We need a four-axis palletizing robot for the catalogue, sold complete with its pedestal and a two-zone carton clamp. The buyers are food and drink packers who stack cartons at the end of a line, and the integrators who fit those lines out. It has to carry 180 kg, clamp included, at 3.15 m. Of that, 90 kg is cartons: two groups side by side, gripped and released separately, each up to 380 mm wide, 320 to 390 deep and 300 high. Pallets stand all round, so I want a full circle, with the load always level. At 2.2 m out it should set cartons down anywhere from 150 mm to 2 m above the floor. It should swing at 110°/s or better, and turn the load at 250°/s.

Conveyors come right up to it. Below 1.2 m, everything fixed must stay inside a 1.25 m square. The halls are full of carton dust and get wet-mopped. There is 400 V three-phase and air at 6 bar. If either fails, nothing may fall, and a fitter must be able to free a jammed arm with the drives off. The tool flange is ISO 9409-1-200-6-M12. Some customers have their own plinths, so the foot takes eight M24 bolts on an 800 mm circle, in four pairs 15° apart centred on the diagonals, plus two 20 mm dowels 730 apart.

Plan on 1,000 a year. We're machine builders who machine castings and assemble in-house. Our longest mill takes 2.2 m, and the assembly crane lifts 2 t, which has to cover the robot without pedestal and clamp.

The designer's answer:

**What 180 kg at 3.15 m asks**

The flange sits 260 mm ahead of the wrist pivot and the shoulder 300 mm ahead of the waist, which leaves 2,590 mm for the arms. Arms of 1,280 and 1,350 mm give that at an angle of 160° between them, so they never have to go straight. The payload alone makes 180 × 9.81 × 2.85 = 5.0 kN m about the shoulder. Arms and wrist more than double that, so it matters how the drives share it.

**Keeping weight off the elbow**

The upper arm could have its motor at the elbow. Reducer, rotor, stator and brake come to about 83 kg, which adds 83 × 9.81 × 1.26 = 1.0 kN m at the shoulder, a fifth of a 4,900 N m reducer. So both motors sit at the shoulder, facing each other on the frame's cheeks. The left one turns the lower arm. The right one turns a 480 mm crank, and a drive rod passes the motion to the upper arm's tail.

The price is rod force. At full reach the crank's lever shrinks to 480 × sin 20° = 164 mm. Payload and wrist, 285 kg at 1.33 m, make 3.7 kN m, so the rod pulls about 23 kN. It pulls 170 mm inboard of the crank's reducer. A spherical roller bearing between crank and lower arm takes most of that, and its outer ring floats so that the reducers alone locate the links.

**A level load without a fifth motor**

The wrist tips forward with about 600 N m. A driven pivot would need a motor, brake and cables out there, and a second unit like the 500 N m one on axis 4 would not hold it. Two rods and a rocker on the elbow do it passively. The wrist horn stands at 40°, so the upper rod has the same lever, 450 × sin 20° = 154 mm, at both ends of the arm's −20° to +120°. The rod carries 600 / 0.154 = 3.9 kN. A 34 × 4 tube 1,350 long buckles at about 49 kN.

**Balancing the lower arm**

The drive rod keeps the upper arm's angle while the lower arm moves, so for the lower arm's drive everything beyond the elbow hangs at the elbow. Payload, wrist and upper arm make 395 × 9.81 × 1.26 = 4.9 kN m there. With the rods, the rocker, the balancer and the lower arm itself I estimate 7.3, too much for a reducer rated 4.9. A counterweight on a 0.5 m tail would weigh about 980 kg and break the crane limit. A spring balancer hangs from the elbow to a pin 275 mm above the shoulder axis. Two nested springs give 37 N/mm: 7.1 kN upright and 17.5 kN at 85° lean. There the lever is 273 mm, which makes 4.8 kN m and leaves about 2.5 for the motor. The most is left near 60°: 6.4 − 3.4 = 3.0.

The balancer pulls on the overhung left end of the elbow shaft. With the upper arm's share, the 60 mm section beside the ear sees about 3.0 kN m, or 142 MPa. Quenched and tempered 42CrMo4 yields at about 650. The load pulses by ±71 MPa at most; a notch factor of 3 makes that 213, under a fatigue limit of some 300.

**Four drives**

- Waist: a hollow cycloidal reducer, 37.34:1, behind a 112/24 gear pair. 31 N m × 174 × 0.85 = 4,590 N m. The motor stands off centre, because one on the axis would block the cables.
- Axes 2 and 3: 192.75:1. The motor could give 5,080 N m, so the reducer's 4,900 is the limit. 130°/s needs 4,180 rpm of the motor's 4,250.
- Axis 4: 81:1, 500 N m, and 300°/s at 4,050 rpm.

The reducers' own main bearings carry the waist, the shoulder and the flange. The main brakes hold 50 × 192.75 = 9.6 kN m, above the 7.3 kN m load. Each axis has a release button, sunk in a guard.

**A full turn and still a hard stop**

A fixed stop as wide as its lug would cost part of the circle. A pin that tips 28° either way lets the frame reach ±180° before the lug jams it. Polyurethane dampers catch the arms from 1° past their limits.

**Iron, and what it asks of the shape**

The arms are hollow, curved, and full of hubs and bosses. Welded, each would be dozens of plates and a jig, a thousand times a year. Sand-cast ductile iron gives the shape at once. It asks for 1.5° draft, 3 mm on machined seats, and cores that can be held and emptied. The lower arm has 15 mm walls. Where it is 176 × 256 outside, the reducer's peak of 12.2 kN m makes less than 25 MPa, so the walls are there for stiffness and casting. The hub end, opened for the crank, is still to be worked out. The upper arm, the longest casting, is about 1.95 m overall. The rocker is A356 aluminium, since it rides at the elbow.

The robot's pins and shafts are turned from 42CrMo4. Flat covers and brackets are cut from sheet. Motor housings are sawn from an aluminium extrusion. Rod eyes are cast steel, so that they weld to their tubes. Reducers, bearings, motor windings, brakes, resolvers, cylinders, rails and valves are bought.

**Between the conveyors**

The base is about 1,140 mm long, which leaves some 100 mm of the 1.25 m square for the plugs and cables behind it, so it must stay above the conveyors. An 890 mm column lifts it to 1,300 mm, on a 1,120 mm square floor plate with twelve anchors. Only the four places under the feet are faced, after welding.

**Cables through a turning waist**

The harness rises through a 108 mm bore on the waist axis. Wrapped tightly round the waist it would wear, so it hangs in a loop inside the column and twists over 1.3 m: 180 / 1.3 = about 140° per metre. It is clamped on both sides of the moving joints and runs inside both arms. At the flange, the hose and bus cable roll round a tray.

**Holding cartons**

Each jaw slides 150 mm on two rails, so the padded faces close from 438 to 288 mm. A cylinder pulls with 990 N. At an assumed friction of 0.4 on two faces that holds 790 N, against 441 N for 45 kg. Friction alone is thin cover when the robot brakes, so hooks swing 30 mm under the cartons once they are lifted. Their cylinder gives 754 N × 40 mm = 30 N m, or 440 N at the tips, about the weight of one group. Bistable valves with check valves keep jaws and hooks shut without power or air.

**Building and servicing it**

The waist reducer is bolted into the frame, and the base under it. Crank and lower arm are lowered together between the cheeks, and both reducers are bolted in. Upper arm, elbow shaft, drive rod, wrist, upper levelling rod, rocker and lower levelling rod follow, then electrics and harness. The balancer comes last, with the arm near upright and two jack screws holding its piston, so it also comes off without load. Then the robot goes on the pedestal, its cable loop first. Each motor comes off with its pinion. Its brake goes with it, so the manual has both arms slung from a crane before motor 2 or 3 is unbolted. The zeroing pins cannot hold them: 4 kN m at 247 mm is 16 kN, which bends a 10 mm pin. The gear rooms have fill plugs and drains.

**Check against the brief**

- Reach 3.15 m: met, 3,150 mm.
- 180 kg: met at rest. In its worst pose axis 3 holds an estimated 4 kN m, against the 4.9 its reducer is rated for. What starts and stops add is to be tested.
- Level load: met by the rods over the whole range.
- Full circle: met, ±180°. The stop pin withstands the motor's peak: 11 kN m at 308 mm is 36 kN, some 75 mm above the lip that backs it, or 430 MPa in its 40 mm, below yield. At full speed the payload alone brings ½ × 180 × 7.15² = 4.6 kJ, which would bend it. The stop needs a buffer, and the arms' dampers the same sum, before release; a run into it at full speed is then to be tested.
- 110 and 250°/s: met, 130 (3,770 rpm of the motor's 4,250) and 300, but only for moments. Rated torque and top speed do not come together, so cycle time is to be tested.
- 150 mm to 2 m at 2.2 m out: met. The lower arm stops at 85°, which puts the elbow 1,300 + 815 + 112 = 2,227 mm above the floor. From there the upper arm drops 1,300, the flange 247 and the jaws 540, so at 2.2 m the cartons come down to 140 mm. For 2 m up, the arms stand 85° apart, the lower leaning 18° and the upper dipping 24°, all within range. On a pedestal of 1,350 mm they would stop at 190; at 1,300 the base is still above 1.2 m.
- Cartons: met on size, with 429 mm jaws, a 288 to 438 mm opening and 313 mm under the clamp cylinders. Each group has its own jaw, hooks and valves. 90 kg leaves 90 for a clamp estimated at 80. Grip on real cartons is to be tested.
- Space below 1.2 m: met, 1,120 mm square, as long as the supply cables are led down close to the column.
- Crane: met, about 1,650 to 1,700 kg. Mill: met, 1.95 m.
- Dust and wet: the robot's gear rooms, motors, bearings and boards are sealed, but the arms are open and the balancer breathes through a 4 mm hole. To be tested.
- Supplies: met, the motors are rated at 400 V and the cylinders' forces at 6 bar.
- Air or power failure: brakes and valves hold on paper; valve leakage is to be tested.
- Freeing an arm: met with the drives off. The cabinet's 24 V supply goes with the mains, so a 24 V, 7 Ah battery in the cabinet feeds the buttons; a main brake takes 0.92 A. A released arm can sink onto whoever is under it, so contactors feed the buttons only while the windings of motors 2 and 3 are shorted, which makes the arm sink slowly. How slowly, fully loaded, is to be tested.
- Flange and foot patterns: met, six M12 on 200 mm; eight M24 on 800, in pairs 15° apart about the diagonals, and two 20 mm dowels 730 apart.
- 1,000 a year: the processes suit it. Deburring the castings by hand is the labour to watch.

design.py (build123d, millimetres) builds the pieces and their assembly, and ends with product, the parts list, where each made piece names the folder of its shop programs. Its other words: bodies: what moves as one, the first standing still; joins: how the copies of a body hold; joints: a tree, each at 0 in the pose drawn; stops: copies that meet at the end of a range; loops: pins that close a linkage; couples: gears, screws, belts and cables; followers: pushed along until they touch; springs: their two ends; order: each copy with the way it comes from, and how far; show: about six seconds of the product at work; stands: false if it is held, hung or bolted down; mounted: what a wall, door or bench holds; pushed: stays until it is moved on; yearly: how many are made in a year; spec: the ratings, loads, sizes and flows of such a product; drives: what moves each axis; tools: tool points with their payload; unit: two parts of one bought reducer or screw; harnesses: wires and cables with their ends, holds and runs, cut to length. Part 1 of 6:

FILE: design.py
"""Four-axis palletizing robot, 180 kg at 3.15 m, on its pedestal, with a two-zone carton clamp."""

import math
from collections import defaultdict
from contextlib import contextmanager
from types import SimpleNamespace as Sizes

from build123d import *


# ---------------------------------------------------------------- axes and pose
PEDESTAL_H = 1300
SHOULDER_X, SHOULDER_Z = 300, 815
LOWER_ARM, UPPER_ARM, CRANK = 1280, 1350, 480
FLANGE_X, FLANGE_Z = 260, -247
LUG_R, LUG_ANGLE = 425, 157.5  # lower levelling loop
HORN_R, HORN_ANGLE = 450, 40  # upper levelling loop
ANCHOR_Z = 275  # the balancer's foot, above axis 2
WAIST, LEAN, DIP, TWIST = 2, 6.5, -3.5, 0
WAIST_RANGE, LEAN_RANGE, DIP_RANGE, TWIST_RANGE = (-180, 180), (-42, 85), (-20, 120), (-300, 300)
ELBOW_RANGE, OVERRUN = (-70, 70), 1  # the arms stay 20 to 160 degrees apart; each damper is met a degree past the controller's limit

# ---------------------------------------------------------------- shop sizes
DRAFT, STOCK, LEAD_IN = 1.5, 3, 0.8
SLIDE, SLIP, EASY, TIGHT = 0.005, 0.015, 0.08, 0.03  # on the radius: a ring that slides in (h6, H6), a spigot or pin in H7, a loose spigot, a shaft that is pressed
GASKET_T, GASKET_SET = 1.5, 1.2  # free and squeezed
CORD, GROOVE = 3, (4, 2.4)  # the large O-rings, and their grooves' width and depth
RING_GRIP, MOTOR_GRIP = 0.03, 0.012  # on the diameter of a bearing ring: P7 and n6 in the links, M7 and k5 in the motors
CONE_GRIP = 0.01  # j6: a nut pushes the cone along, to set the play
PITCH = {3: 0.5, 4: 0.7, 5: 0.8, 6: 1, 8: 1.25, 10: 1.5, 12: 1.75, 16: 2, 20: 2.5, 24: 3}
CLEAR = {3: 3.4, 4: 4.5, 5: 5.5, 6: 6.6, 8: 9, 10: 11, 12: 13.5, 16: 17.5, 20: 22, 24: 28}
DRILL_POINT = 140
EDGE_BREAK, PLASMA_BREAK = 0.5, 1.5  # chamfers on the cut edges of plates that are too large to tumble


def polar(r, angle):
    return r * math.cos(math.radians(angle)), r * math.sin(math.radians(angle))


def ring(pcd, count, start=0):
    return [polar(pcd / 2, start + 360 * k / count) for k in range(count)]


def grid(xs, ys):
    return [(x, y) for x in xs for y in ys]


def side(y, x=0, z=0, way=None):
    """A face square to the arm's axes, which looks away from the middle unless told."""
    return Plane((x, y, z), x_dir=(1, 0, 0), z_dir=(0, way or math.copysign(1, y), 0))


def level(z, x=0, y=0, way=1):
    return Plane((x, y, z), x_dir=(1, 0, 0), z_dir=(0, 0, way))


def front(x, y=0, z=0, way=1):
    return Plane((x, y, z), x_dir=(0, way, 0), z_dir=(way, 0, 0))


LUG, HORN = polar(LUG_R, LUG_ANGLE), polar(HORN_R, HORN_ANGLE)
MIDDLE = [(0, 0)]

# ---------------------------------------------------------------- pedestal and base
FLOOR_PLATE, FLOOR_T = 1120, 30
ANCHORS = [p for p in grid(*[(-510, -170, 170, 510)] * 2) if 510 in map(abs, p)]
COLUMN_D, COLUMN_T = 890, 12
TOP_RING_D, TOP_RING_BORE, TOP_RING_T = 910, 600, 42  # under the feet, where the ring is faced after welding
FOOT_PCD, FOOT_SPREAD = 800, 7.5
FOOT_BOLTS = [p for way in (-1, 1) for p in ring(FOOT_PCD, 4, 45 + way * FOOT_SPREAD)]
FOOT_DOWELS = [(0, -365), (0, 365)]
FOOT_H, FOOT_PAD, BASE_HALF, BASE_REAR, BASE_TOP = 88, 8, 398, -720, 200
BASE_DECK = 166  # underside of the wall that carries the waist reducer
BOX_X, BOX_TOP, COVER_T = -572, 204, 3
BOX_COVER, BOX_SCREWS = (270, 680), grid((-122, 122), (-325, -110, 110, 325))
REAR_Z, REAR_PLATE, PANEL_T, REAR_SCREWS = 108, (500, 150), 4, grid((-238, 0, 238), (-64, 64))
SYNC_AT, SYNC_Z, SYNC, SYNC_SCREWS = (316, 40), 136, (90, 46, 132), [(0, -20), (0, 20)]
DOME_THREADS, DOME_SEAT_Z = [polar(342, angle) for angle in (-87, -30)], 105  # two M10 in the dome, each on a spot face
BRACKET_T, BRACKET_R, BRACKET_BACK = 5, 5, 26  # bent brackets; from their screws to the back of the upright
REAR_PORTS, HOSE_STOP = {"power": -10, "signal": -185, "customer": -135, "air": -90}, 6
BRAKE_BUTTONS = [(85 + 36 * k, 10) for k in range(4)]
GUARD_T, GUARD_SCREWS, PLATE_EARTH = 15, [(BRAKE_BUTTONS[k][0] + 18, -12) for k in (0, 2)], (140, -34)
POWER_SCREWS = grid((-51.5, 51.5), (-16, 16))  # heavy-duty housing, size 16 B
EARTH_AT, EARTH_Z, EARTH_SCREWS = (-548, -125), 96, {"earth": (-32, 0), "plate earth": (0, 0), "screens": (32, 0)}  # a rib with a bare face for each lug
DUCT_HALF, DUCT_TOP, DUCT_SEAL_X, BASE_CLAMP_X = 100, 130, -436, -490
BOX_FLOOR, STANDOFF, BOARD, BOARD_T, BOARD_Y, BOARD_SCREWS = 24, 15, (170, 100), 1.6, 235, grid((-78, 78), (-43, 43))
BATTERY, BATTERY_AT, BATTERY_SCREWS = (70, 36, 20), (-590, 150), [(-42, 0), (42, 0)]
RESOLVER_PLUGS, LINK_PLUG, BATTERY_PLUG = {axis: (33 * axis - 91, 38) for axis in (1, 2, 3, 4)}, (-64, -38), (56, -38)  # pin 1 of each
BRAKE_PLUGS, BRAKE_SUPPLY_PLUG, BUTTON_PLUG = {axis: (36 * axis - 94, -38) for axis in (1, 2, 3, 4)}, (54, 38), (-64, 38)

# ---------------------------------------------------------------- waist
WAIST_UNIT = Sizes(flange=480, spigot=410, carrier=340, bore=124, length=130, flange_at=(62, 97), case_bolts=ring(446, 16, 11.25), case_screw=12, out_bolts=ring(280, 12, 15), ring_at=110, ratio=37.34)
GEAR_MODULE, PINION_TEETH, CENTRE_TEETH, BACKLASH = 2.5, 24, 112, 0.12
GEAR_Z, GEAR_W, GEAR_BORE, GEAR_BOLTS = 350, 24, 140, ring(172, 6)
WAIST_MOTOR_ANGLE = 105
WAIST_MOTOR = polar(GEAR_MODULE * (PINION_TEETH + CENTRE_TEETH) / 2, WAIST_MOTOR_ANGLE)
DRUM_R, DRUM_Z, GEAR_ROOF, DECK_Z, DECK_HALF = 280, 262, 384, 420, 262
SLEEVE_D, SLEEVE_BORE = 120, 108
DRAIN_X, DRAIN_FACE, DRAIN_Z = -125, -258, 182  # the oil runs down through the reducer's carrier, and out at the back of the base
STOP_ANGLE, STOP_R, STOP_Z, STOP_D, STOP_L, STOP_TILT, STOP_LIP, STOP_PIVOT = 73, 308, 135, 40, 185, 28, 70, 16  # the pin tips both ways, so that the waist makes a full turn
STOP_LUG_X, STOP_LUG_W, STOP_LUG_Y, STOP_LUG_Z = -88, 77, -326, 274
STAY_AT, STAY, STAY_SCREWS = (135, -55), (60, 50, 180), [(-15, 0), (15, 0)]  # bracket of the cable clamps: width, foot, height
WAIST_CLAMP_Z = 453  # this clamp stands on axis 1, and the harness hangs from it into the pedestal
LOOP_Z, LOOP_R = -880, 145  # the middle and the radius of the bend at the foot of that loop
SADDLE_X, SADDLE_R, SADDLE_W, SADDLE_ARC = -280, 80, 100, 135  # leads the harness from the base's duct down over the top ring's edge

# ---------------------------------------------------------------- shoulder
CHEEK_IN, CHEEK_OUT, HUB_Y, HUB_R = 215, 320, 170, 160
ARM_UNIT = Sizes(flange=370, spigot=316, carrier=250, bore=60, length=130, flange_at=(85, 120), case_bolts=ring(345, 16), case_screw=12, out_bolts=ring(200, 12, 15), pilot=120, ring_at=72, ratio=192.75)
GEAR_COVER_D, GEAR_COVER_RIM, GEAR_COVER_T = 436, 14, 25
GEAR_COVER_THREAD = (18.3, 20.6)  # depths of tap and drill for the motor's screws, whose holes stay blind over the oil
GEAR_COVER_BOLTS, OIL_PLUGS = ring(412, 16, 11.25), ring(320, 2, 90)
DAMPER, DAMPER_H, DAMPER_PLATE, DAMPER_SCREWS, DAMPER_R, DAMPER_Y = (70, 64), 45, 5, [(-20, 0), (20, 0)], 205, 176
STOP_LUG, WEDGE_Y, CRANK_LUG_Z = (20, 100, 167, 262), 142, -120  # a lug's two seats, its foot and its top; how far in the cheeks' stops reach
CRANK_LUG_TURN = DIP_RANGE[1] - LEAN_RANGE[1]
SYNC_HOLE, SYNC_D = (45, 243), 10  # with an arm at zero, a pin goes through the cheek into its lug
SUPPORT_Y, SUPPORT_BEARING = -100, (60, 110, 34)  # BS2-2212: it passes the drive rod's pull from the crank to the lower arm
SUPPORT_END, SUPPORT_SHOULDER = SUPPORT_Y + SUPPORT_BEARING[2], 69  # the stub's shoulder touches the inner ring only, and clears the seal
CABLE_EYE, CABLE_EYE_D = (20, -275), 56
COVER_RING, HUB_RINGS = 383, {"Inner": 150, "Outer": 230}  # bores of the O-rings

# ---------------------------------------------------------------- elbow, rods and wrist
EAR_IN, EAR_OUT, EAR_BORES = 75, 125, {-1: 66, 1: 64}
ELBOW_IN, ELBOW_OUT, ELBOW_COLLAR = 131, 176, 166
ELBOW_BEARING, ROCKER_BEARING, WRIST_BEARING = (60, 110, 23.75), (50, 90, 21.75), (40, 68, 19)  # 30212, 30210, 32008
ROCKER_IN, ROCKER_OUT, ROCKER_COLLAR, RING_NUT_Y, JOURNAL_END = 180, 300, 195, 292, 308
ROCKER_PARTING = -232
TAKE_UP = 1  # left for setting the play of a pair of taper roller bearings
LOWER_ROD_Y, UPPER_ROD_Y, BALANCER_Y = -380, -168, 280.5
PIN_REACH, PIN_STEM, PIN_STEM_L = 26, 36, 15  # from a link's face to the middle of the eye; the stem in the link
PIN_PROUD = 0.1  # a pin ends beyond its bearing, so that the cover is clamped on the pin itself
ANCHOR_STEM, ANCHOR_STEM_L, ANCHOR_GROOVE = 40, 38, (37, 10.4)  # the balancer's pin is pressed right through its lug; a set screw stands in its groove
ROD_D, ROD_WALL, EYE_W, EYE_NECK, EYE_SPIGOT = 34, 4, 44, 90, 12
EYE_R = {"Lower": 41, "Upper": 50}
EYE_BEARING, DRIVE_BEARING, HEAD_BEARING = (30, 62, 25), (40, 80, 28), (50, 90, 23)
FORK_GAP, FORK_IN, FORK_FACE, FORK_BORE, FORK_SCREWS, DRIVE_EYE_R = 42, 38.4, -86, 48, ring(64, 2), 58
FORK_MOUTHS = 80, 64  # counterbores for the pin's head and its sleeve
DRIVE_NOSE = 97  # inside each fork, the drive rod has a nose that meets a damper
FORK_FLOOR, FORK_ROOT_R = 110, 10  # from the crank's pin to the bridge that carries its far ear, and the fillet at the ears' roots
NOSE_HALF, WRIST_IN, WRIST_OUT = 76, 82, 132
WRIST_UNIT = Sizes(flange=200, spigot=160, carrier=124, bore=36, length=76, flange_at=(22, 40), case_bolts=ring(182, 12, 15), case_screw=8, out_bolts=ring(90, 6), ring_at=52, ratio=81)
WRIST_R, WRIST_DECK = 120, -111
WRIST_STEP_R, WRIST_STEP_ARC = 112, (31, 57)  # the front of the lower rim is set back, and deeper on each side of the mast's pad
DISC_D, DISC_T, TOOL_PILOT, TOOL_BOLTS, TOOL_DOWEL = 240, 32, 125, ring(200, 6, 30), [(100, 0)]  # ISO 9409-1-200-6-M12
DISC_DOWELS, DOWEL_SLOT = ring(90, 2, 90), (10.02, 12)  # the first dowel locates the disc in a reamed hole, the second clocks it in a slot
HATCH_AT, HATCH_SLOPE, HATCH, HATCH_SCREWS = (515, 238), 6.5, (280, 124), grid((-125, 125), (-45, 45))
MAST_X, MAST_Z, MAST_SCREWS = 384, -138, grid((-30, 30), (0,))
CLAMPS = {name: Sizes(bore=bore, length=length, high=high, screws=[(0, -apart / 2), (0, apart / 2)])
          for name, bore, length, high, apart in (("Trunk", 35, 71, 58, 52), ("Arm", 20, 50, 36, 33), ("Hose", 22, 50, 36, 33))}  # DIN 3015-1, groups 5, 3 and 3
HOSE_BORES = {"air": (-4, 9.6), "bus": (5.5, 5.9)}  # place and size in a hose clamp's rubber insert, which grips the 10 hose and the 6.2 cable
CLAMP_W, CLAMP_PLATE, GROMMET_X = 30, 3, 11
LOWER_CLAMPS, LOWER_CLAMP_Y = [(80, 330), (70, 950)], (98, 124)  # inner pad and outer spot face
UPPER_CLAMPS = [(372, 160, -92, -108), (1148, 50, -58, -74)]  # x, z, inner pad, outer spot face

# Sections of the flowing links: place along the link, two edges in the parting, two across it, corner radius.
LOWER_ROWS = [(55, -62, 182, -128, 128, 42), (160, -42, 182, -128, 128, 44), (280, -16, 176, -128, 128, 46), (450, -8, 168, -128, 128, 48), (800, -10, 160, -128, 128, 48),
              (1000, -24, 142, -126, 126, 38), (1130, -56, 112, -123, 123, 22), (1280, -74, 76, -122, 122, 14)]
UPPER_ROWS = [(-480, -52, 54, -86, 86, 14), (-400, -34, 84, -92, 92, 18), (-310, -14, 108, -116, 116, 22), (-160, -14, 158, -144, 144, 26), (0, -18, 205, -146, 146, 28), (130, 22, 232, -146, 146, 28),
              (260, 68, 246, -134, 134, 28), (420, 86, 242, -104, 104, 26), (650, 76, 216, -91, 91, 24), (900, 40, 178, -84, 84, 22), (1100, 4, 128, -79, 79, 22), (1250, -28, 89, -76, 76, 20), (1350, -52, 58, -74, 74, 18)]
CRANK_ROWS = [(-480, -86, 70, -54, 54, 14), (-400, -90, 70, -54, 54, 18), (-350, -106, 58, -56, 56, 22), (-300, -138, -8, -66, 50, 24), (-250, -160, -92, -84, 58, 18), (-200, -166, -116, -102, 92, 16), (-60, -166, -121, -142, 142, 14)]
DRIVE_ROD_ROWS = [(0, -36, 36, -29, 29, 16), (150, -32, 32, -28, 28, 16), (640, -42, 42, -30, 30, 18), (1130, -34, 34, -28, 28, 16), (1280, -36, 36, -29, 29, 16)]
LOWER_WALL, UPPER_WALL = 15, 12

# ---------------------------------------------------------------- servo motors
MAIN_MOTOR = Sizes(name="Main", side=175, spigot=130, pcd=200, screw=10, flange=14, shield=24, stator=155, rotor=115, stack=100, end_turns=(144, 9), housing=118, rear=18, hood=100, cable=12.6, tie=6, tie_at=(78, 42), tie_l=140, hood_l=110, lid_l=16, shrink=0.2,
                   nose=28, nose_l=70, key=(8, 7), front_bearing=(35, 72, 17), seal=(35, 52, 7), rear_bearing=(25, 52, 15), seat=40, brake=(128, 48), brake_pcd=112, brake_bore=24)
WRIST_MOTOR = Sizes(name="Wrist", side=132, spigot=95, pcd=152, screw=8, flange=12, shield=20, stator=115, rotor=72, stack=50, end_turns=(89, 5), housing=76, rear=17, hood=90, cable=10, tie=5, tie_at=(58, 33), tie_l=100, hood_l=100, lid_l=14, shrink=0.15,
                    nose=19, nose_l=50, key=(6, 6), front_bearing=(25, 52, 15), seal=(25, 40, 7), rear_bearing=(20, 47, 14), seat=30, brake=(90, 38), brake_pcd=76, brake_bore=19)
MOTOR_LID_T, RESOLVER, SHIELD_SPIGOT, SOCKET_H, POWER_PITCH = 4, (12, 52, 18), 3, 18, 7.5
BRAKE_RIM, HOLDER_T, HOLDER_PILOT, RESOLVER_SCREWS, EARTH_POST = 4, 3, 34, ring(44, 2, 90), 50
STATOR_PIN = (5, 14)  # clocks the stator while the housing goes on at 160 C; the shrink fit then grips it up to 130 C
GLAND_X, POWER_GLAND, SIGNAL_GLAND, SIGNAL_CABLE = 20, 25, 20, 7  # one cable to a gland; each plug passes its gland's thread
CABLE_COVER, CABLE_COVER_T, CABLE_COVER_SCREWS = (76, 36), 12, [(0, -12), (0, 12)]
TIE_HOLE = {5: 5.8, 6: 7}  # ISO 273 coarse: these holes are extruded
WINDING_GAP = 3  # between the end turns (across, high) and the shields
FLOAT = 1  # behind the rear bearing, for its disc spring

# ---------------------------------------------------------------- balancer
CAN_D, CAN_BORE, CAN_THREAD, CAN_TOP, CAN_FOOT, CAN_END, CAN_RIM = 194, 180, 184, -66, -735, 30, 6
PISTON_T, PISTON_RIM, PISTON_BOSS, PISTON_ROD_D, PISTON_ROD_L = 24, 10, 112, 70, 805
GUIDE_BAND, BAND_Z, GUIDE_BUSH_D, WIPER_T = (1.5, 9.7), -3, 80, 7  # the piston slides on a PTFE strip: its thickness and width
HEAD_BOLTS = grid((-64, 64), (-35, 35))
JACK_SCREWS = [(45, -62), (-45, 62)]  # screwed in, they hold the piston, so that the balancer goes on and off without load
GREASE_POINT = [(45, 62)]  # over the piston's rim
# Together 37 N/mm: 7.1 kN with the arm upright, 17.5 kN (4800 N m) at full reach. Chrome-silicon wire, shot peened and set, with ground ends, and wound with opposite hands
SPRING_WIRE = "chrome-silicon 54SiCr6, 1600 MPa"
SPRING_STEP = 6  # the inner spring's seats stand higher: the step in the base centres the outer spring
SPRINGS = {"Inner": Sizes(outer=120, wire=13, coils=17.5, free=765, seat=SPRING_STEP), "Outer": Sizes(outer=172, wire=18, coils=12.5, free=790, seat=0)}
# A mandrel rises from the base inside the inner spring, and a sleeve hangs from the piston between the two springs; a spring's end shuts in the collar of each.
MANDREL, SPRING_SLEEVE, GUIDE_L = Sizes(bore=75, outside=90, collar=104), Sizes(bore=125, outside=133, collar=144), 285

# ---------------------------------------------------------------- gripper
ADAPTER, ADAPTER_T, ADAPTER_SCREWS = (250, 430), 20, grid((-100, 0, 100), (-190, 190))
BEAM_L, BEAM_W, BEAM_H, BEAM_Y = 820, 45, 60, 190
BEAM_PLATE, BEAM_PLATE_T, BEAM_PLATE_SCREWS = (200, 58), 5, [(-85, 0), (85, 0)]
BEARER_X, BEARER_W, BEARER_Y, BEARER_T = (-365, -80, 80, 365), 50, (-235, 302), 40
RAIL_Y, RAIL_L, RAIL_H, RAIL_T, CARRIAGE_Y, CARRIAGE_L, CARRIAGE_SCREWS = -90, 280, 40, 22, -158, 104.6, grid((-17.5, 17.5), (-25, 25))  # profile rail, size 25, long carriage
RAIL_SCREWS = [(0, RAIL_Y + 60 * k) for k in range(-2, 3)]
BLOCK_FOOT, BLOCK_SCREWS_Z, POST_D = -210, (-176, -199), 50
RAM_X, RAM_Z, RAM_SCREWS = 78, -195, grid((-23.25, 23.25), (-23.25, 23.25))  # ISO 15552, bore 50
SHELF_X, SHELF, VALVE_SCREWS = 325, (100, 420), [(0, -50), (0, 50)]
JAW_X, JAW_W, JAW_Y, JAW_TOP, JAW_FOOT, JAW_T, JAW_STROKE = 222.5, 429, -206, -160, -540, 12, 150
BUSH_D, BUSH_FLANGE, BUSH_PLAY = 21, 3, 0.5  # the jaw floats on its piston rod
BACK_W, BACK_Y, BACK_TOP = 920, 240, -145
PAD_T, JAW_PAD_TOP, BACK_PAD_TOP = 4, -214, -230  # rubber facings
VENT_D, VENT_PITCH = 22, (52, 56)
HOOK_Y, HOOK_Z, HOOK_SHAFT_D, HOOK_D, HOOK_ARM, HOOK_TIP, HOOK_BEND = -240, -485, 20, 10, 68, 68, 16
HOOK_X, HOOK_BLOCK_X, LEVER_R = (-200, -100, 100, 200), (-150, -50, 50, 150), 60
HOOK_RAM_L, HOOK_RAM_STROKE, HOOK_PIN, LEVER_T = 270, 100, 10, 10  # bore 40, pin to pin, drawn in; it holds the hooks shut with 30 N m
HOOK_SWING, LEVER_OPEN = 115, 110  # open, the hooks' tips stand 20 above the foot of the jaw
HOOK_BLOCK_W, COLLAR, COLLAR_PLAY = 24, (32, 14), 0.1  # two set collars locate each hook shaft between its inner bearings
FITTING_L, VALVE_PORT_Y, VALVE_PORT_Z, RAM_PORTS, HOOK_RAM_PORTS = 12, 24, (17, 8), (16, 90 + JAW_STROKE), (-32, -86 - HOOK_RAM_STROKE)
TRAY_D, TRAY_H, TRAY_T, TRAY_ARC = 490, 72, 3, (50, 322)


# ================================================================ outlines and bodies
def belt(*circles):
    """The face inside a taut line laid anticlockwise round circles (x, y, r); a negative radius makes a hollow bend."""
    spans = []
    for (x0, y0, r0), (x1, y1, r1) in zip(circles, circles[1:] + circles[:1]):
        out = math.atan2(y1 - y0, x1 - x0) - math.acos((r0 - r1) / math.hypot(x1 - x0, y1 - y0))
        spans.append(out)
    edges = []
    for k, (x, y, r) in enumerate(circles):
        start, end, after = spans[k - 1], spans[k], circles[(k + 1) % len(circles)]
        sweep = (end - start) % math.tau if r > 0 else -((start - end) % math.tau)
        points = [(x + r * math.cos(a), y + r * math.sin(a)) for a in (start, start + sweep / 2, end)]
        edges += [Edge.make_three_point_arc(*points), Edge.make_line(points[2], (after[0] + after[2] * math.cos(end), after[1] + after[2] * math.sin(end)))]
    return Face(Wire(edges))


def outline(*corners):
    """The face inside corners (x, y), or (x, y, r) where a corner is rounded."""
    points, bends = [Vector(*c[:2]) for c in corners], []
    for k, corner in enumerate(corners):
        here = points[k]
        if len(corner) == 2:
            bends.append([here])
            continue
        back, on = (points[k - 1] - here).normalized(), (points[(k + 1) % len(points)] - here).normalized()
        half, r = math.acos(back.dot(on)) / 2, corner[2]
        bends.append([here + back * (r / math.tan(half)), here + (back + on).normalized() * (r / math.sin(half) - r), here + on * (r / math.tan(half))])
    edges = []
    for bend, after in zip(bends, bends[1:] + bends[:1]):
        edges += [Edge.make_three_point_arc(*bend)] if len(bend) > 1 else []
        edges.append(Edge.make_line(bend[-1], after[0]))
    face = Face(Wire(edges))
    return face if face.normal_at().Z > 0 else -face


def oblong(x0, x1, y0, y1, r=0):
    return outline(*[(x, y, r) if r else (x, y) for x, y in ((x0, y0), (x1, y0), (x1, y1), (x0, y1))])


def inset(face, wall):
    return Face(face.outer_wire().offset_2d(-wall))


def disc(x, y, r):
    return Pos(x, y) * Face(Wire.make_circle(r))


def curved_slot(r, width, start, end):
    """A slot with round ends that lies outside the radius r, anticlockwise between two angles."""
    outer, inner = ([polar(radius, angle) for angle in (start, (start + end) / 2, end)] for radius in (r + width, r))
    tips = [Vector(polar(r + width / 2, angle)) + Vector(polar(width / 2, angle + turn)) for angle, turn in ((start, -90), (end, 90))]
    return Face(Wire([Edge.make_three_point_arc(*arc) for arc in (outer, (outer[2], tips[1], inner[2]), inner[::-1], (inner[0], tips[0], outer[0]))]))


SIDE_VIEW = Plane.XZ  # x to the right, z up; its own z is -y


def slab(face, start, end, edge=0, draft=DRAFT, view=Plane.XY):
    """A face drawn from start to end along the view's normal, with draft and a rounded far edge."""
    way = view.z_dir * math.copysign(1, end - start)
    base = view.offset(start) * (face if end > start else -face)
    solid = Solid.extrude_taper(base, way * abs(end - start), draft) if draft else Solid.extrude(base, way * abs(end - start))
    return solid.fillet(edge, solid.faces().sort_by(Axis((0, 0, 0), way))[-1].edges()) if edge else solid


def cheek(face, y0, y1, edge=0, draft=DRAFT):
    """A slab of a side outline (x, z), from y0 to y1."""
    return slab(face, -y0, -y1, edge, draft, SIDE_VIEW)


def prism(face, start, end, view=Plane.XY):
    return slab(face, start, end, 0, 0, view)


def spun(corners, plane=Plane.XY):
    """A half section (r, z) turned about the plane's normal."""
    return plane * Solid.revolve(Plane.XZ * outline(*corners), 360, Axis.Z)


def boss(plane, r, height, edge=3, draft=DRAFT):
    """A round boss with draft, whose top lies in the plane."""
    return spun([(0, -height), (r + height * math.tan(math.radians(draft)), -height), (r, 0, edge), (0, 0)], plane)


def dimple(plane):
    """The cast start of a rod pin's bore."""
    return spun([(0, -12), (13, -12, 4), (15, 8), (0, 8)], plane)


def barrel(x, z, r, y0, y1, edge, parting=0):
    """A hub across a link, drafted both ways from the parting."""
    slope = math.tan(math.radians(DRAFT))
    return spun([(0, y0), (r - (parting - y0) * slope, y0, edge), (r, parting), (r - (y1 - parting) * slope, y1, edge), (0, y1)], side(0, x, z, 1))


def rod(plane, d, z0, z1):
    return Solid.make_cylinder(d / 2, z1 - z0, plane.offset(z0))


def even(rows, count=24):
    """Rows at even steps, on curves that pass through the given ones and never overshoot them."""
    rates = [[(v - u) / (b[0] - a[0]) for u, v in zip(a, b)] for a, b in zip(rows, rows[1:])]
    slopes = [rates[0], *([2 * p * q / (p + q) if p * q > 0 else 0 for p, q in zip(a, b)] for a, b in zip(rates, rates[1:])), rates[-1]]
    for i in range(count):
        s = rows[0][0] + i * (rows[-1][0] - rows[0][0]) / (count - 1)
        k = max(j for j in range(len(rows) - 1) if rows[j][0] <= s)
        h = rows[k + 1][0] - rows[k][0]
        t = (s - rows[k][0]) / h
        yield [(1 + 2 * t) * (1 - t) ** 2 * a + t * (1 - t) ** 2 * h * p + t * t * (3 - 2 * t) * b + t * t * (t - 1) * h * q for a, b, p, q in zip(rows[k], rows[k + 1], slopes[k], slopes[k + 1])]


def flowing(rows, along, across, pull):
    """A smooth link through rows of rounded sections, each drafted both ways from the parting."""
    sections, slope = [], math.tan(math.radians(DRAFT + 0.5))
    for s, a0, a1, b0, b1, r in even(rows):
        section = outline((a1, 0), (a1 - b1 * slope, b1, r), (a0 + b1 * slope, b1, r), (a0, 0), (a0 - b0 * slope, b0, r), (a1 + b0 * slope, b0, r))
        sections.append(Plane(Vector(along) * s, x_dir=across, z_dir=Vector(across).cross(Vector(pull))) * section.outer_wire())
    return Solid.make_loft(sections)


def inside(rows, wall):
    return [(s, a0 + wall, a1 - wall, b0 + wall, b1 - wall, max(r - wall, 8)) for s, a0, a1, b0, b1, r in rows]


X, Y, Z = (1, 0, 0), (0, 1, 0), (0, 0, 1)


# ================================================================ machined features, each measured down from its face
def seat(plane, d, depth=0, spots=MIDDLE, cored=0, above=STOCK + 1, fit=False, island=0):
    """A round face, recess or bore; cored: the diameter that is open already; island: a spigot left standing. A fit has a lead-in."""
    return Sizes(kind="seat", plane=plane, spots=spots, d=d, depth=depth, cored=cored, above=above, fit=fit, island=island)


def pad(plane, size, depth=0, spots=MIDDLE, above=STOCK + 1, r=11, cored=False):
    """A milled face or pocket with round corners; cored: it is open already, and only its walls have stock."""
    return Sizes(kind="pad", plane=plane, spots=spots, size=size, depth=depth, above=above, r=r, cored=cored)


def rim_step(plane, r, angles, depth, above=STOCK + 1, d=20):
    """A step milled along the outside of a hub, in to the radius r, with a cutter of diameter d."""
    return Sizes(kind="rim", plane=plane, spots=MIDDLE, r=r, angles=angles, depth=depth, above=above, d=d)


def holes(plane, spots, d, depth, above=0, flat=False, ream=False, point=DRILL_POINT):
    return Sizes(kind="hole", plane=plane, spots=spots, d=d, depth=depth, above=above, flat=flat or d > 25, ream=ream, thread=0, point=point)


def spot_faces(plane, spots, d, depth=0, above=0):
    return holes(plane, spots, d, depth, above, flat=True)


def tapped(plane, spots, size, length, above=0, pitch=None, drilled=None):
    pitch = pitch or PITCH[size]
    return Sizes(kind="hole", plane=plane, spots=spots, d=round(size - pitch + 0.001, 1), depth=drilled or length + 2 * pitch, above=above, flat=False, ream=False, thread=size, pitch=pitch, length=length, point=DRILL_POINT)


def cutter(cut):
    """The metal that one feature takes away, about its own middle."""
    if cut.kind == "pad":
        w, h = cut.size
        return prism(oblong(-w / 2, w / 2, -h / 2, h / 2, cut.r), -cut.depth, cut.above)
    if cut.kind == "rim":
        return prism(curved_slot(cut.r, cut.d, *cut.angles), -cut.depth, cut.above)
    r = cut.d / 2
    if cut.kind == "seat":
        hub = cut.island / 2
        mouth = [(r, -LEAD_IN), (r + LEAD_IN, 0), (r + LEAD_IN, cut.above)] if cut.fit and not hub else [(r, cut.above)]
        points = [(hub, -cut.depth), (r, -cut.depth), *mouth, (hub, cut.above)]
    else:
        point = 0 if cut.flat else r / math.tan(math.radians(cut.point / 2))
        mouth = [(r, -cut.length), (cut.thread / 2, -cut.length), (cut.thread / 2, cut.above)] if cut.thread else [(r, cut.above)]
        points = [(0, -cut.depth - point), (r, -cut.depth), *mouth, (0, cut.above)]
    return spun(list(dict.fromkeys(points)))


def machine(cuts):
    """Takes the features from the part that is being built, one after the other."""
    for cut in cuts:
        tool = cutter(cut)
        add([cut.plane.location * Pos(*spot) * tool for spot in cut.spots], mode=Mode.SUBTRACT)


def pin_seat(plane, length=26):
    """The seat of a rod pin: a face, the stem's bore and the thread of its screw."""
    return [seat(plane, 116), seat(plane, PIN_STEM, PIN_STEM_L + 1, fit=True), tapped(plane.offset(-PIN_STEM_L - 1), MIDDLE, 12, length)]


def fork_bores(x, far):
    """The bores of a drive rod pin, in line through both ears, and the faces of its thrust washers."""
    face = side(FORK_FACE, x)
    return [seat(face, FORK_MOUTHS[0], 6, above=8), seat(face.offset(-6), FORK_BORE, 46, above=0, fit=True), seat(side(far, x), FORK_MOUTHS[1], above=8), seat(side(far, x), FORK_BORE, far - 34, fit=True),
            tapped(face.offset(-6), FORK_SCREWS, 6, 14), *[pad(level(0, x, way=way), (126, 2 * FORK_IN), 0.5, above=52, cored=True) for way in (1, -1)]]


def fork_bosses():
    return [rod(side(0, -CRANK, way=way), 100, FORK_IN - STOCK, FORK_GAP + 1) for way in (-1, 1)]


def hub_face(plane):
    """The face that a shoulder reducer bolts to."""
    return [seat(plane, 2 * HUB_R + 6, above=10), seat(plane, ARM_UNIT.pilot, 7, fit=True), tapped(plane, ARM_UNIT.out_bolts, 16, 34)]


def damper_face(spoke, ahead, way, y):
    """A damper's seat beside a spoke of the shoulder; it looks anticlockwise (1) or clockwise (-1), seen from the right."""
    out, on = (Vector(x, 0, z) for x, z in (polar(1, spoke), polar(1, spoke + 90 * way)))
    return Plane(out * DAMPER_R + on * ahead + Vector(0, y), x_dir=out, z_dir=on)


def damper_seats(planes):
    return [cut for plane in planes for cut in (pad(plane, (DAMPER[0] + 14, DAMPER[1] + 12), above=7), tapped(plane, DAMPER_SCREWS, 6, 14))]


def lug_outline():
    rear, ahead, foot, top = STOP_LUG
    return oblong(rear - 5, ahead + 5, foot, top, 5)


def motor_seat(plane, motor, depth, thread=None, drilled=None):
    return [seat(plane, motor.spigot, depth, cored=motor.spigot - 10, fit=True), tapped(plane, ring(motor.pcd, 4, 45), motor.screw, thread or 1.9 * motor.screw, drilled=drilled)]


# ================================================================ base
FOOT_PLAN = outline((428, 0, 900), (396, 250, 150), (252, BASE_HALF, 150), (BASE_REAR + 2, BASE_HALF, 25), (BASE_REAR + 2, -BASE_HALF, 25), (252, -BASE_HALF, 150), (396, -250, 150))
FOOT_SOLE, FEET = oblong(355, 436, -92, 92, 30), (45, 135, 225, 315)
STOP_PLACE = Plane((*polar(STOP_R, STOP_ANGLE), STOP_Z), x_dir=(*polar(1, STOP_ANGLE + 90), 0), z_dir=(*polar(1, STOP_ANGLE), 0))
DRAIN_PORT = front(DRAIN_FACE, 0, DRAIN_Z, -1)


def base_outside():
    with BuildPart() as part:
        add(slab(FOOT_PLAN, FOOT_PAD, FOOT_H + 4, 14))
        add(spun([(0, 80), (378, 80), (376, 96, 10), (254, 144, 20), (250, 178, 12), (218, 182, 6), (215, BASE_TOP + STOCK, 2), (0, BASE_TOP + STOCK)]))
        add(slab(oblong(BASE_REAR, -420, -BASE_HALF - 2, BASE_HALF + 2, 25), FOOT_PAD, BOX_TOP + STOCK, 5))  # connection box
        add(slab(oblong(BASE_REAR - 5.9, -700, -256, 256, 8), FOOT_PAD, 188, 2))
        add(slab(oblong(-440, -150, -122, 122, 30), 60, 150, 22))  # cable duct
        for way in (-1, 1):  # lifting ears
            ear = slab(oblong(BASE_REAR + 8, -325, way * 377 - 19, way * 377 + 19, 8), 60, 222)
            add(ear & cheek(outline((-730, 50), (-328, 50), (-338, 218, 42), (-730, 218)), -420, 420, draft=0))
            add(slab(oblong(-430, -320, way * 215 - 11, way * 215 + 11, 5), 60, 200) & cheek(outline((-440, 50), (-325, 50), (-330, 92), (-440, 190)), -420, 420, draft=0))
        add(slab(oblong(240, 350, SYNC_AT[1] - 52, SYNC_AT[1] + 52, 14), 80, SYNC_Z + STOCK, 5))
        for angle in FEET:
            add(Rot(0, 0, angle) * slab(FOOT_SOLE, FOOT_PAD, -STOCK, draft=5))
        for angle in (45, -45):  # a recess round each front pair of bolts
            add(slab(belt(*[(*polar(FOOT_PCD / 2, angle + way * FOOT_SPREAD), 54) for way in (-1, 1)]), 120, FOOT_H + 1.5, 5, 15), mode=Mode.SUBTRACT)
        add(slab(oblong(284, 420, -140, -16, 12), 140, 98, 3, 10), mode=Mode.SUBTRACT)  # flat for the calibration gauge
        add(slab(oblong(DRAIN_FACE - STOCK - 2, -190, -26, 26, 6), 135, BASE_TOP + 2, 4))
        add(Rot(0, 0, STOP_ANGLE) * slab(oblong(225, STOP_R + 48, -100, 100, 18), 85, STOP_Z + STOP_LIP, 6))
    return part.part


def base_cores():
    """The hollow under the dome, the duct, and the box with its two openings"""
    with BuildPart() as part:
        add(spun([(0, -40), (332, -40), (328, 84, 25), (222, 124, 20), (196, BASE_DECK - STOCK, 12), (55, BASE_DECK - STOCK), (55, 260), (0, 260)]))
        add(slab(inset(FOOT_PLAN, 22), -40, 66, 12, 0).split(front(-420)))
        for spot in FOOT_BOLTS:  # each bolt has its boss on a rib
            rib = cheek(outline((190, 150), (350, FOOT_PAD), (520, FOOT_PAD), (520, 150)), -10, 10, draft=0)
            add([Rot(0, 0, math.degrees(math.atan2(*spot[::-1]))) * rib, rod(level(0, *spot), 64, -50, 90)], mode=Mode.SUBTRACT)
        add([Rot(0, 0, angle) * prism(FOOT_SOLE, -50, 20) for angle in FEET], mode=Mode.SUBTRACT)
        add([prism(oblong(-430, -345, -122, 122, 10), -50, 90), prism(oblong(268, 420, -158, 0, 20), 78, 140), *[rod(level(0, *spot), 44, -50, 90) for spot in FOOT_DOWELS]], mode=Mode.SUBTRACT)
        add([rod(level(0, *spot), 21, -40, 130) for spot in FOOT_BOLTS])
        add(prism(oblong(-DUCT_HALF, DUCT_HALF, BOX_FLOOR, DUCT_TOP, 20), -460, -150, Plane.YZ))
        add(slab(oblong(-700, -442, -366, 366, 25), BOX_FLOOR, BOX_TOP - 16, 10))
        add(prism(oblong(BOX_X - 106, BOX_X + 106, -305, 305, 20), 150, 260))
        add(prism(oblong(-222, 222, REAR_Z - 50, REAR_Z + 50, 15), -780, -680, Plane.YZ))
        add(slab(Pos(*EARTH_AT) * oblong(-48, 48, -14, 14, 12), BOX_FLOOR - 1, EARTH_Z + STOCK), mode=Mode.SUBTRACT)
        flank = lambda z: (z * math.tan(math.radians(STOP_TILT)) + STOP_D / 2 / math.cos(math.radians(STOP_TILT)), z)
        half = [(flank(30)[0], -70), flank(30), flank(STOP_LIP + 10)]
        add(prism(outline(*half, *[(-x, z) for x, z in half[::-1]]), -STOP_D / 2 - 0.8, STOP_D / 2 + 0.8, STOP_PLACE))  # the stop pin's pocket, open below
    return part.part


BASE_CUTS = [
    seat(level(0, way=-1), 206, spots=ring(790, 4, 45)),
    holes(level(0, way=-1), FOOT_BOLTS, CLEAR[24], FOOT_H + 8),
    holes(level(FOOT_PAD, way=-1), FOOT_DOWELS, 20, 32, ream=True, point=118),
    spot_faces(level(BASE_DECK, way=-1), WAIST_UNIT.out_bolts, 30, above=STOCK + 1),
    *[tapped(level(BOX_FLOOR, BOX_X, y), BOARD_SCREWS, 4, 10) for y in (-BOARD_Y, BOARD_Y)], tapped(level(BOX_FLOOR, *BATTERY_AT), BATTERY_SCREWS, 4, 10), tapped(level(BOX_FLOOR, BASE_CLAMP_X), CLAMPS["Trunk"].screws, 6, 11),
    seat(level(BASE_TOP), 440, cored=110), seat(level(BASE_TOP), 132, 6, cored=110), seat(level(BASE_TOP - 6), SLEEVE_D, 33, cored=110, above=0, fit=True),
    holes(level(BASE_TOP), WAIST_UNIT.out_bolts, CLEAR[16], 38), holes(level(BASE_TOP), [(100, 0)], 12, 20, ream=True),
    spot_faces(level(BASE_TOP, DRAIN_X), MIDDLE, 19, 2), holes(level(BASE_TOP - 2, DRAIN_X), MIDDLE, 10, BASE_TOP - DRAIN_Z),
    pad(level(DRAIN_Z - 20, DRAIN_FACE - 14), (28, 80), above=42), tapped(DRAIN_PORT, MIDDLE, 20, 16, pitch=1.5), holes(DRAIN_PORT, MIDDLE, 12, DRAIN_X - DRAIN_FACE + 5),
    holes(STOP_PLACE.offset(48), MIDDLE, STOP_PIVOT, 90, ream=True, point=118), spot_faces(level(DOME_SEAT_Z), DOME_THREADS, 18, above=9), tapped(level(DOME_SEAT_Z), DOME_THREADS, 10, 12),
    spot_faces(level(FOOT_H), FOOT_BOLTS, 50, above=12),
    pad(level(BOX_TOP, BOX_X), (316, 700)), tapped(level(BOX_TOP, BOX_X), BOX_SCREWS, 6, 12),
    spot_faces(level(EARTH_Z, *EARTH_AT), list(EARTH_SCREWS.values()), 31, above=STOCK + 1), tapped(level(EARTH_Z, *EARTH_AT), list(EARTH_SCREWS.values()), 6, 12),
    pad(level(SYNC_Z, *SYNC_AT), (76, 116)), tapped(level(SYNC_Z, *SYNC_AT), SYNC_SCREWS, 6, 12),
    pad(front(BASE_REAR, 0, REAR_Z - 10, -1), (530, 204), above=9), tapped(front(BASE_REAR, 0, REAR_Z, -1), REAR_SCREWS, 6, 12),
]
BASE_EYES = [holes(side(way * BASE_HALF, -375, 180), MIDDLE, 24, 44) for way in (-1, 1)]


def make_base():
    with BuildPart() as part:
        add(base_outside())
        add(base_cores(), mode=Mode.SUBTRACT)
        machine(BASE_CUTS + BASE_EYES)
    return part.part


# ================================================================ turning frame
AT_SHOULDER = Pos(SHOULDER_X, 0, SHOULDER_Z)
LUG_FACE = side(LOWER_ROD_Y + PIN_REACH, SHOULDER_X + LUG[0], SHOULDER_Z + LUG[1])
ANCHOR_FACE = side(BALANCER_Y - PIN_REACH, SHOULDER_X, SHOULDER_Z + ANCHOR_Z)
LIFT_X, LIFT_Z = 10, 266  # a bolt blanks the thread for a lifting eye, on top of the right cheek
LIFT_FACE = Plane(AT_SHOULDER * Pos(LIFT_X, 5 - CHEEK_IN, LIFT_Z) * Rot(DRAFT, 0, 0) * Pos(0, -26))
RIGHT_CHEEK = belt((-222, -398, 24), (156, -398, 30), (15, -15, 274), (-340, 200, 48), (*LUG, 54), (-332, -165, -86))
LEFT_CHEEK = belt((-196, -398, 24), (156, -398, 30), (22, -36, 268), (-3, 0, 231), (-306, -190, -86))
ARM_DAMPERS = [damper_face(90, -STOP_LUG[0], 1, DAMPER_Y), damper_face(90, STOP_LUG[1], -1, DAMPER_Y)]
CRANK_DAMPERS = [damper_face(180, -CRANK_LUG_Z, 1, -DAMPER_Y), damper_face(90 + CRANK_LUG_TURN, STOP_LUG[1], -1, -DAMPER_Y)]
CRANK_SYNC, CHEEK_BOSS = tuple(Vector(SYNC_HOLE).rotate(Axis.Z, CRANK_LUG_TURN))[:2], (150, -182)


def leg_facet(way, wall=0):
    """What lies outside the facet down the front of a leg."""
    return prism(oblong(-420, 420, -420, 420), -wall, 200, Plane((446, way * 244, 400), z_dir=(1, way * 0.72, -0.52)))


def crown(way, wall=0):
    """What lies outside the rounded front of a cheek."""
    section = Pos(-wall, -0.6 * wall) * outline((226, 350), (226, 318), (272, 300, 60), (292, 240), (360, 240), (360, 350))
    return AT_SHOULDER * Rot(0, -62 - wall / 4, 0) * Solid.revolve(Rot(90 - 90 * way, 0, 0) * section, 104 + wall / 2, Axis.Y)


def cheek_hollow(way, face):
    """The inside of a cheek, between its rim and the reducer's seat."""
    floor = prism(outline((way * 150, DECK_Z + 4), (way * 226, DECK_Z + 4, 10), (way * 279, 590, 80), (way * 279, 1200), (way * 150, 1200)), -200, 700, Plane.YZ)
    with BuildPart() as part:
        add(AT_SHOULDER * cheek(inset(face, 22), 0, way * 300, draft=0))
        add(floor, mode=Mode.INTERSECT)
        add([leg_facet(way, 22), crown(way, 20), rod(side(0, SHOULDER_X, SHOULDER_Z, way), 404, 0, 300)], mode=Mode.SUBTRACT)
    return part.part


def frame_outside():
    with BuildPart() as part:
        add(AT_SHOULDER * cheek(RIGHT_CHEEK, 0, 3 - CHEEK_OUT, 14))
        add(AT_SHOULDER * cheek(LEFT_CHEEK, 0, CHEEK_OUT - 3, 14))
        for way in (-1, 1):  # each cheek is crowned round its front, and its leg draws in to the deck
            add(crown(way), mode=Mode.SUBTRACT)
            add(prism(outline((way * 322, 600), (way * 252, 380), (way * 340, 380)), 0, 700, Plane.YZ), mode=Mode.SUBTRACT)
        deck = cheek(oblong(-282, 474, 378, DECK_Z + 11, 16), 0, DECK_HALF, 6)
        add([deck, deck.mirror(Plane.XZ)])
        add([leg_facet(way) for way in (-1, 1)], mode=Mode.SUBTRACT)
        add(spun([(0, DRUM_Z - STOCK - 6), (DRUM_R - 4, DRUM_Z - STOCK, 4), (DRUM_R, 392, 10), (0, 400)]))
        add(cheek(oblong(STOP_LUG_X - STOP_LUG_W / 2, STOP_LUG_X + STOP_LUG_W / 2, STOP_LUG_Z, 392, 12), -200, STOP_LUG_Y, 5))  # meets the stop pin
        for way in (-1, 1):
            add(boss(side(way * (CHEEK_OUT + STOCK), SHOULDER_X, SHOULDER_Z), GEAR_COVER_D / 2 + 2, 60))
        add([boss(side(-CHEEK_OUT, SHOULDER_X + x, SHOULDER_Z + z), 13, 20, 2) for x, z in (CRANK_SYNC, CHEEK_BOSS)])
        add(AT_SHOULDER * cheek(Pos(LIFT_X, LIFT_Z) * outline((-60, -24), (60, -24), (20, 0, 14), (-20, 0, 14)), 5 - CHEEK_IN, -262, 5))
        add(boss(LUG_FACE.offset(STOCK), 32, 50, draft=5))
        add(dimple(LUG_FACE), mode=Mode.SUBTRACT)
        add(AT_SHOULDER * cheek(belt((-80, 170, 24), (80, 170, 24), (0, ANCHOR_Z, 50)), 0, ANCHOR_FACE.origin.Y - STOCK, 6))
        add(boss(ANCHOR_FACE.offset(STOCK), 32, 10))
    return part.part


def stop_wedge(damper, angle):
    """A cast stop inside a cheek, which the damper meets squarely when its link stands at that angle."""
    face, way = Plane(Rot(0, angle, 0) * Pos(0, -damper.origin.Y) * damper.offset(DAMPER_H).location), math.copysign(1, damper.origin.Y)
    section = outline((0, way * WEDGE_Y, 3), (0, way * 290), (110, way * 290), (110, way * (CHEEK_IN + 2)), (40, way * WEDGE_Y, 15))
    view = Plane(face.origin, x_dir=face.z_dir, z_dir=face.z_dir.cross(Vector(Y)))
    wedge = prism(section, -46, 46, view)
    if face.origin.Z < 0:  # hollow, where the cheek is deep
        wedge -= prism(outline((26, way * (CHEEK_IN + 2), 8), (26, way * 300), (120, way * 300), (120, way * (CHEEK_IN + 2))), -24, 24, view)
    return AT_SHOULDER * (wedge - rod(side(0, way=way), 2 * STOP_LUG[2], 0, 300))


def frame_cores():
    with BuildPart() as part:
        half = [(160, DECK_Z + 4, 30), (CHEEK_IN, 590, 80), (CHEEK_IN, 1200)]
        add(prism(outline(*half, *[(-c[0], *c[1:]) for c in half[::-1]]), -320, 640, Plane.YZ))
        add([cheek_hollow(-1, RIGHT_CHEEK), cheek_hollow(1, LEFT_CHEEK)])
        for dampers, limits in ((ARM_DAMPERS, LEAN_RANGE), (CRANK_DAMPERS, DIP_RANGE)):
            add([stop_wedge(damper, limit + way * OVERRUN) for damper, limit, way in zip(dampers, limits, (-1, 1))], mode=Mode.SUBTRACT)
        for way in (-1, 1):
            step = HUB_Y + ARM_UNIT.flange_at[0] + STOCK
            add(spun([(0, 200), (ARM_UNIT.spigot / 2 - 4, 200), (ARM_UNIT.spigot / 2 - 4, step), (ARM_UNIT.flange / 2 - 3, step), (ARM_UNIT.flange / 2 - 3, 380), (0, 380)], side(0, SHOULDER_X, SHOULDER_Z, way)))
            add(AT_SHOULDER * cheek(disc(*CABLE_EYE, CABLE_EYE_D / 2), way * 150, way * 340, draft=0))
            add(AT_SHOULDER * Rot(0, -14, 0) * prism(oblong(way * 262 - 24, way * 262 + 24, -28, 28, 14), 248, 320, Plane.YZ))  # lifting pocket
        add(AT_SHOULDER * cheek(disc(*LUG, 28), -200, -292, 6))
        add(prism(oblong(-260, 400, -226, 226, 30), 360, 398) - rod(Plane.XY, 2 * DRUM_R + 4, 350, 400))  # hollows under the deck
        roof, shoulder = GEAR_ROOF - STOCK, BASE_TOP + WAIST_UNIT.flange_at[1] - STOCK
        add(spun([(0, 220), (238, 220), (238, shoulder), (201, shoulder), (201, 337), (256, 337, 8), (256, roof + 10, 8), (110, roof + 10), (100, roof), (58, roof), (58, 440), (0, 440)]))
        add(rod(level(0, *WAIST_MOTOR), MAIN_MOTOR.spigot - 10, roof - 1, 450))
    return part.part


def cheek_cuts(way):
    face = side(way * CHEEK_OUT, SHOULDER_X, SHOULDER_Z)
    step = side(way * (HUB_Y + ARM_UNIT.flange_at[0]), SHOULDER_X, SHOULDER_Z)
    return [seat(face, GEAR_COVER_D + 12, cored=ARM_UNIT.flange - 6), seat(face, ARM_UNIT.flange + 2, CHEEK_OUT - abs(step.origin.Y), cored=ARM_UNIT.spigot - 8, fit=True),
            seat(step, ARM_UNIT.spigot + SLIP, 42, cored=ARM_UNIT.spigot - 8, above=0, fit=True), tapped(step, ARM_UNIT.case_bolts, 12, 28), tapped(face, GEAR_COVER_BOLTS, 10, 20)]


STAY_FACE = level(DECK_Z + 2, *STAY_AT)
DECK_PLUG = [(-150, -90)]

ANCHOR_LOCK = level(SHOULDER_Z + ANCHOR_Z + ANCHOR_GROOVE[0] / 2 + 25, SHOULDER_X, ANCHOR_FACE.origin.Y - ANCHOR_STEM_L / 2)
WAIST_SHOULDER = level(BASE_TOP + WAIST_UNIT.flange_at[1], way=-1)
FRAME_CUTS = [
    seat(level(DRUM_Z, way=-1), 2 * DRUM_R + 4, cored=476, above=6), seat(WAIST_SHOULDER, WAIST_UNIT.flange + 6, cored=402, above=36),
    seat(WAIST_SHOULDER, WAIST_UNIT.spigot + SLIP, 42, cored=402, above=0, fit=True), tapped(WAIST_SHOULDER, WAIST_UNIT.case_bolts, 12, 28),
    holes(front(DRUM_R, SYNC_AT[1], SYNC_Z + SYNC[2] + 3), MIDDLE, 6, 9, point=118),  # stands over the notch of the sync plate at zero
    holes(side(-CHEEK_OUT, SHOULDER_X + CRANK_SYNC[0], SHOULDER_Z + CRANK_SYNC[1]), MIDDLE, SYNC_D, CHEEK_OUT - CHEEK_IN + 2), tapped(side(-CHEEK_OUT, SHOULDER_X + CHEEK_BOSS[0], SHOULDER_Z + CHEEK_BOSS[1]), MIDDLE, 8, 14),
    holes(side(ANCHOR_FACE.origin.Y, SHOULDER_X + SYNC_HOLE[0], SHOULDER_Z + SYNC_HOLE[1]), MIDDLE, SYNC_D, 42),
    *cheek_cuts(-1), *pin_seat(LUG_FACE), *cheek_cuts(1), seat(ANCHOR_FACE, 68), seat(ANCHOR_FACE, ANCHOR_STEM, ANCHOR_STEM_L + 3, fit=True),
    tapped(ANCHOR_LOCK, MIDDLE, 10, 29, above=1), tapped(LIFT_FACE, MIDDLE, 16, 36),
    tapped(side(-DECK_HALF, 0, 404), [(-206, 0), (10, 0)], 16, 24),  # for the fork-lift pocket
    pad(level(DECK_Z, *WAIST_MOTOR), (MAIN_MOTOR.side + 4,) * 2, above=12), *motor_seat(level(DECK_Z, *WAIST_MOTOR), MAIN_MOTOR, 12),
    seat(level(DECK_Z + 4), 150, 18, cored=116, above=0, fit=True), seat(level(DECK_Z - 14), SLEEVE_D + 4, 27, cored=116, above=0),
    pad(STAY_FACE, (76, 68), above=3), tapped(STAY_FACE, STAY_SCREWS, 8, 16),
    spot_faces(level(DECK_Z + 2), DECK_PLUG, 32, above=3), tapped(level(DECK_Z + 2), DECK_PLUG, 20, 44, pitch=1.5),
]


def make_frame():
    with BuildPart() as part:
        add(frame_outside())
        add(frame_cores(), mode=Mode.SUBTRACT)
        machine(FRAME_CUTS)
    return part.part


# ================================================================ lower arm: axis 2 at the origin, z along the arm
BACK_STOP = polar(CRANK, 180 - ELBOW_RANGE[1] - OVERRUN)  # where an eye of the drive rod comes to the arm's back
ELBOW_DAMPERS = [Plane((round(BACK_STOP[0]) + DRIVE_NOSE + DAMPER_H, 0, round(z)), x_dir=Z, z_dir=(-1, 0, 0)) for z in (BACK_STOP[1], LOWER_ARM - BACK_STOP[1])]
HAND_HOLE = (-58, 58, 905, 1055, 40)  # in the back, at the upper cable clamp
HUB_WEB = outline((-20, 70), (-40, 70, 20), (-51, 150, 12), (-130, 150), (-130, 260), (-4, 260), (-20, 170, 60))  # carries the arm's back through the hollow of the hub to its plate


def lower_arm_outside():
    with BuildPart() as part:
        add(flowing(LOWER_ROWS, Z, X, Y))
        add(spun([(0, 102), (262, 102, 30), (310, 140), (0, 140)], side(0, way=-1)), mode=Mode.SUBTRACT)  # scoop for the crank
        add(cheek(belt((0, 0, 177), (90, 270, 70)), 0, 131, 16))
        add(cheek(belt((0, 0, 92), (130, 90, 40), (20, 130, 50)), 0, SUPPORT_Y - STOCK - 1, 8))
        add(boss(side(HUB_Y + STOCK), HUB_R, 50))
        add(cheek(lug_outline(), 90, DAMPER_Y + DAMPER[1] / 2, draft=1.1))
        for x, _, z in (face.origin for face in ELBOW_DAMPERS):
            add([cheek(outline((x - 4, z - 41, 6), (20, z - 62), (20, z + 62), (x - 4, z + 41, 6)), 0, way * 36, 3) for way in (-1, 1)])
        add(barrel(0, LOWER_ARM, 82, -EAR_OUT - STOCK - 1, EAR_OUT + STOCK + 1, 6))
    return part.part


def lower_arm_cores():
    with BuildPart() as part:
        rows = inside(LOWER_ROWS, LOWER_WALL)
        add(flowing([(40, -44, 166, -62, 70, 20), (170, -24, 166, -80, 84, 26), (300, 0, 160, -88, 112, 30), *rows[3:6], (1160, -40, 88, -80, 80, 14)], Z, X, Y))
        for x, z in LOWER_CLAMPS:
            add(cheek(oblong(x - 34, x + 34, z - 22, z + 22, 8), LOWER_CLAMP_Y[0], 130, draft=0), mode=Mode.SUBTRACT)
        add(cheek(outline((-220, -220), (230, -220), (230, 70), (-40, 70, 20), (-54, 170, 60), (-22, 330), (-220, 330)), -66, 74, draft=0))  # between the two hubs
        add(prism(oblong(-EAR_IN, EAR_IN, 1135, 1420, 22), -140, 180, Plane.YZ))  # between the ears
        add(boss(side(SUPPORT_END + 7, way=1), 68, 10), mode=Mode.SUBTRACT)  # the floor of the support bearing's seat
        add(rod(side(0, way=-1), 90, 50, 150))
        add(prism(oblong(*HAND_HOLE), -120, 30, Plane.YZ))
        web = cheek(HUB_WEB, 60, 130, draft=0)
        add([cheek(belt((0, 0, 148), (70, 230, 66)), 70, 111, 10) - web, cheek(belt((0, 0, 140), (0, 186, 44)), 70, 121, 8) - web, cheek(oblong(42, 78, 188, 240, 12), 100, 182, 8)])  # hollow of the hub and its lug
    return part.part


LOWER_CUTS = [
    *hub_face(side(HUB_Y)), holes(side(DAMPER_Y + DAMPER[1] / 2, *SYNC_HOLE), MIDDLE, SYNC_D, 20),
    *[cut for x, z in LOWER_CLAMPS for face in [side(LOWER_CLAMP_Y[1], x, z)] for spots in [[p[::-1] for p in CLAMPS["Arm"].screws]] for cut in (spot_faces(face, spots, 14, above=10), holes(face, spots, CLEAR[6], 28))],
    seat(side(EAR_OUT, 0, LOWER_ARM), 200, above=6), seat(side(-EAR_OUT, 0, LOWER_ARM), 200, above=6),
    *[seat(side(way * EAR_OUT, 0, LOWER_ARM), d, EAR_OUT - EAR_IN + 2, fit=True) for way, d in EAR_BORES.items()],
    seat(side(SUPPORT_Y), 2 * HUB_R + 80, cored=90, above=6), seat(side(SUPPORT_Y), SUPPORT_BEARING[1] + 2 * SLIP, SUPPORT_BEARING[2] + 2, cored=90, fit=True),  # G7: the ring floats, the reducers locate
    *damper_seats(ARM_DAMPERS + ELBOW_DAMPERS),
]


def make_lower_arm():
    with BuildPart() as part:
        add(lower_arm_outside())
        add(lower_arm_cores(), mode=Mode.SUBTRACT)
        machine(LOWER_CUTS)
    return part.part


# ================================================================ crank and drive rod
CRANK_GATE = level(262, -72, -160)  # pad for the calibration gauge
CRANK_LUG = Rot(0, 0, CRANK_LUG_TURN) * oblong(STOP_LUG[0], STOP_LUG[1] + STOCK, *STOP_LUG[2:], 8)


def crank_flanks(outer, inner):
    """What lies between two faces along the crank, with draft both ways from its parting."""
    return prism(outline((outer, 0), (outer + 6, -300), (inner - 6, -300), (inner, 0), (inner - 6, 300), (outer + 6, 300)), -300, 200, Plane.YZ)


def crank_outside():
    with BuildPart() as part:
        add(flowing(CRANK_ROWS, X, Y, Z))
        drafted = prism(outline((-175.9, 0), (-171.9, 170), (-122, 170), (-118, 0), (-122, -170), (-171.9, -170)), -200, 200, Plane.YZ)
        add(spun([(0, -178), (HUB_R, -178, 8), (HUB_R, -117, 16), (0, -117)], side(0, way=1)) & drafted)
        add(spun([(0, -125), (46, -125), (42, -100), (36, SUPPORT_END + STOCK, 3), (0, SUPPORT_END + STOCK + 1)], side(0, way=1)))
        add(spun([(0, -92), (60, -90, 10), (60, 72, 10), (0, 74)], side(0, -CRANK, way=1)))
        lugs = [CRANK_LUG, outline((-248, 0), (-244, CRANK_LUG_Z - STOCK, 3), (-168, CRANK_LUG_Z - STOCK, 3), (-165, 0), (-185, 14, 20))]
        add([cheek(lug, -120, -220, draft=0) & crank_flanks(outer, -132) for lug, outer in zip(lugs, (-212, -209))])
        add(cheek(outline((-220, 0), (-6, 0), (-13, 195), (-133, 226), (-210, 80, 40)), -120, -220, draft=0) & crank_flanks(-168, -131))  # web behind the upper lug
        add(boss(CRANK_GATE.offset(STOCK), 17, 40, 1))
        add([slab(belt((-314, -74, 22), (-266, -120, 14)), way * 90, way * 12, 6) for way in (-1, 1)], mode=Mode.SUBTRACT)
    return part.part


def crank_cores():
    fork = cheek(outline((-CRANK - 100, -120), (FORK_FLOOR - CRANK, -120), (FORK_FLOOR - CRANK, -9, 12), (-200, 40), (-200, 120), (-CRANK - 100, 120)), -FORK_GAP, FORK_GAP, draft=0)
    fork = fork.fillet(FORK_ROOT_R, fork.faces().filter_by(Axis.Y).edges())
    return Compound([fork.cut(*fork_bosses()), spun([(0, -240), (42, -240), (42, -150, 20), (18, -118), (18, -20), (0, -20)], side(0, way=1))])


CRANK_STUB = side(SUPPORT_Y, way=1)
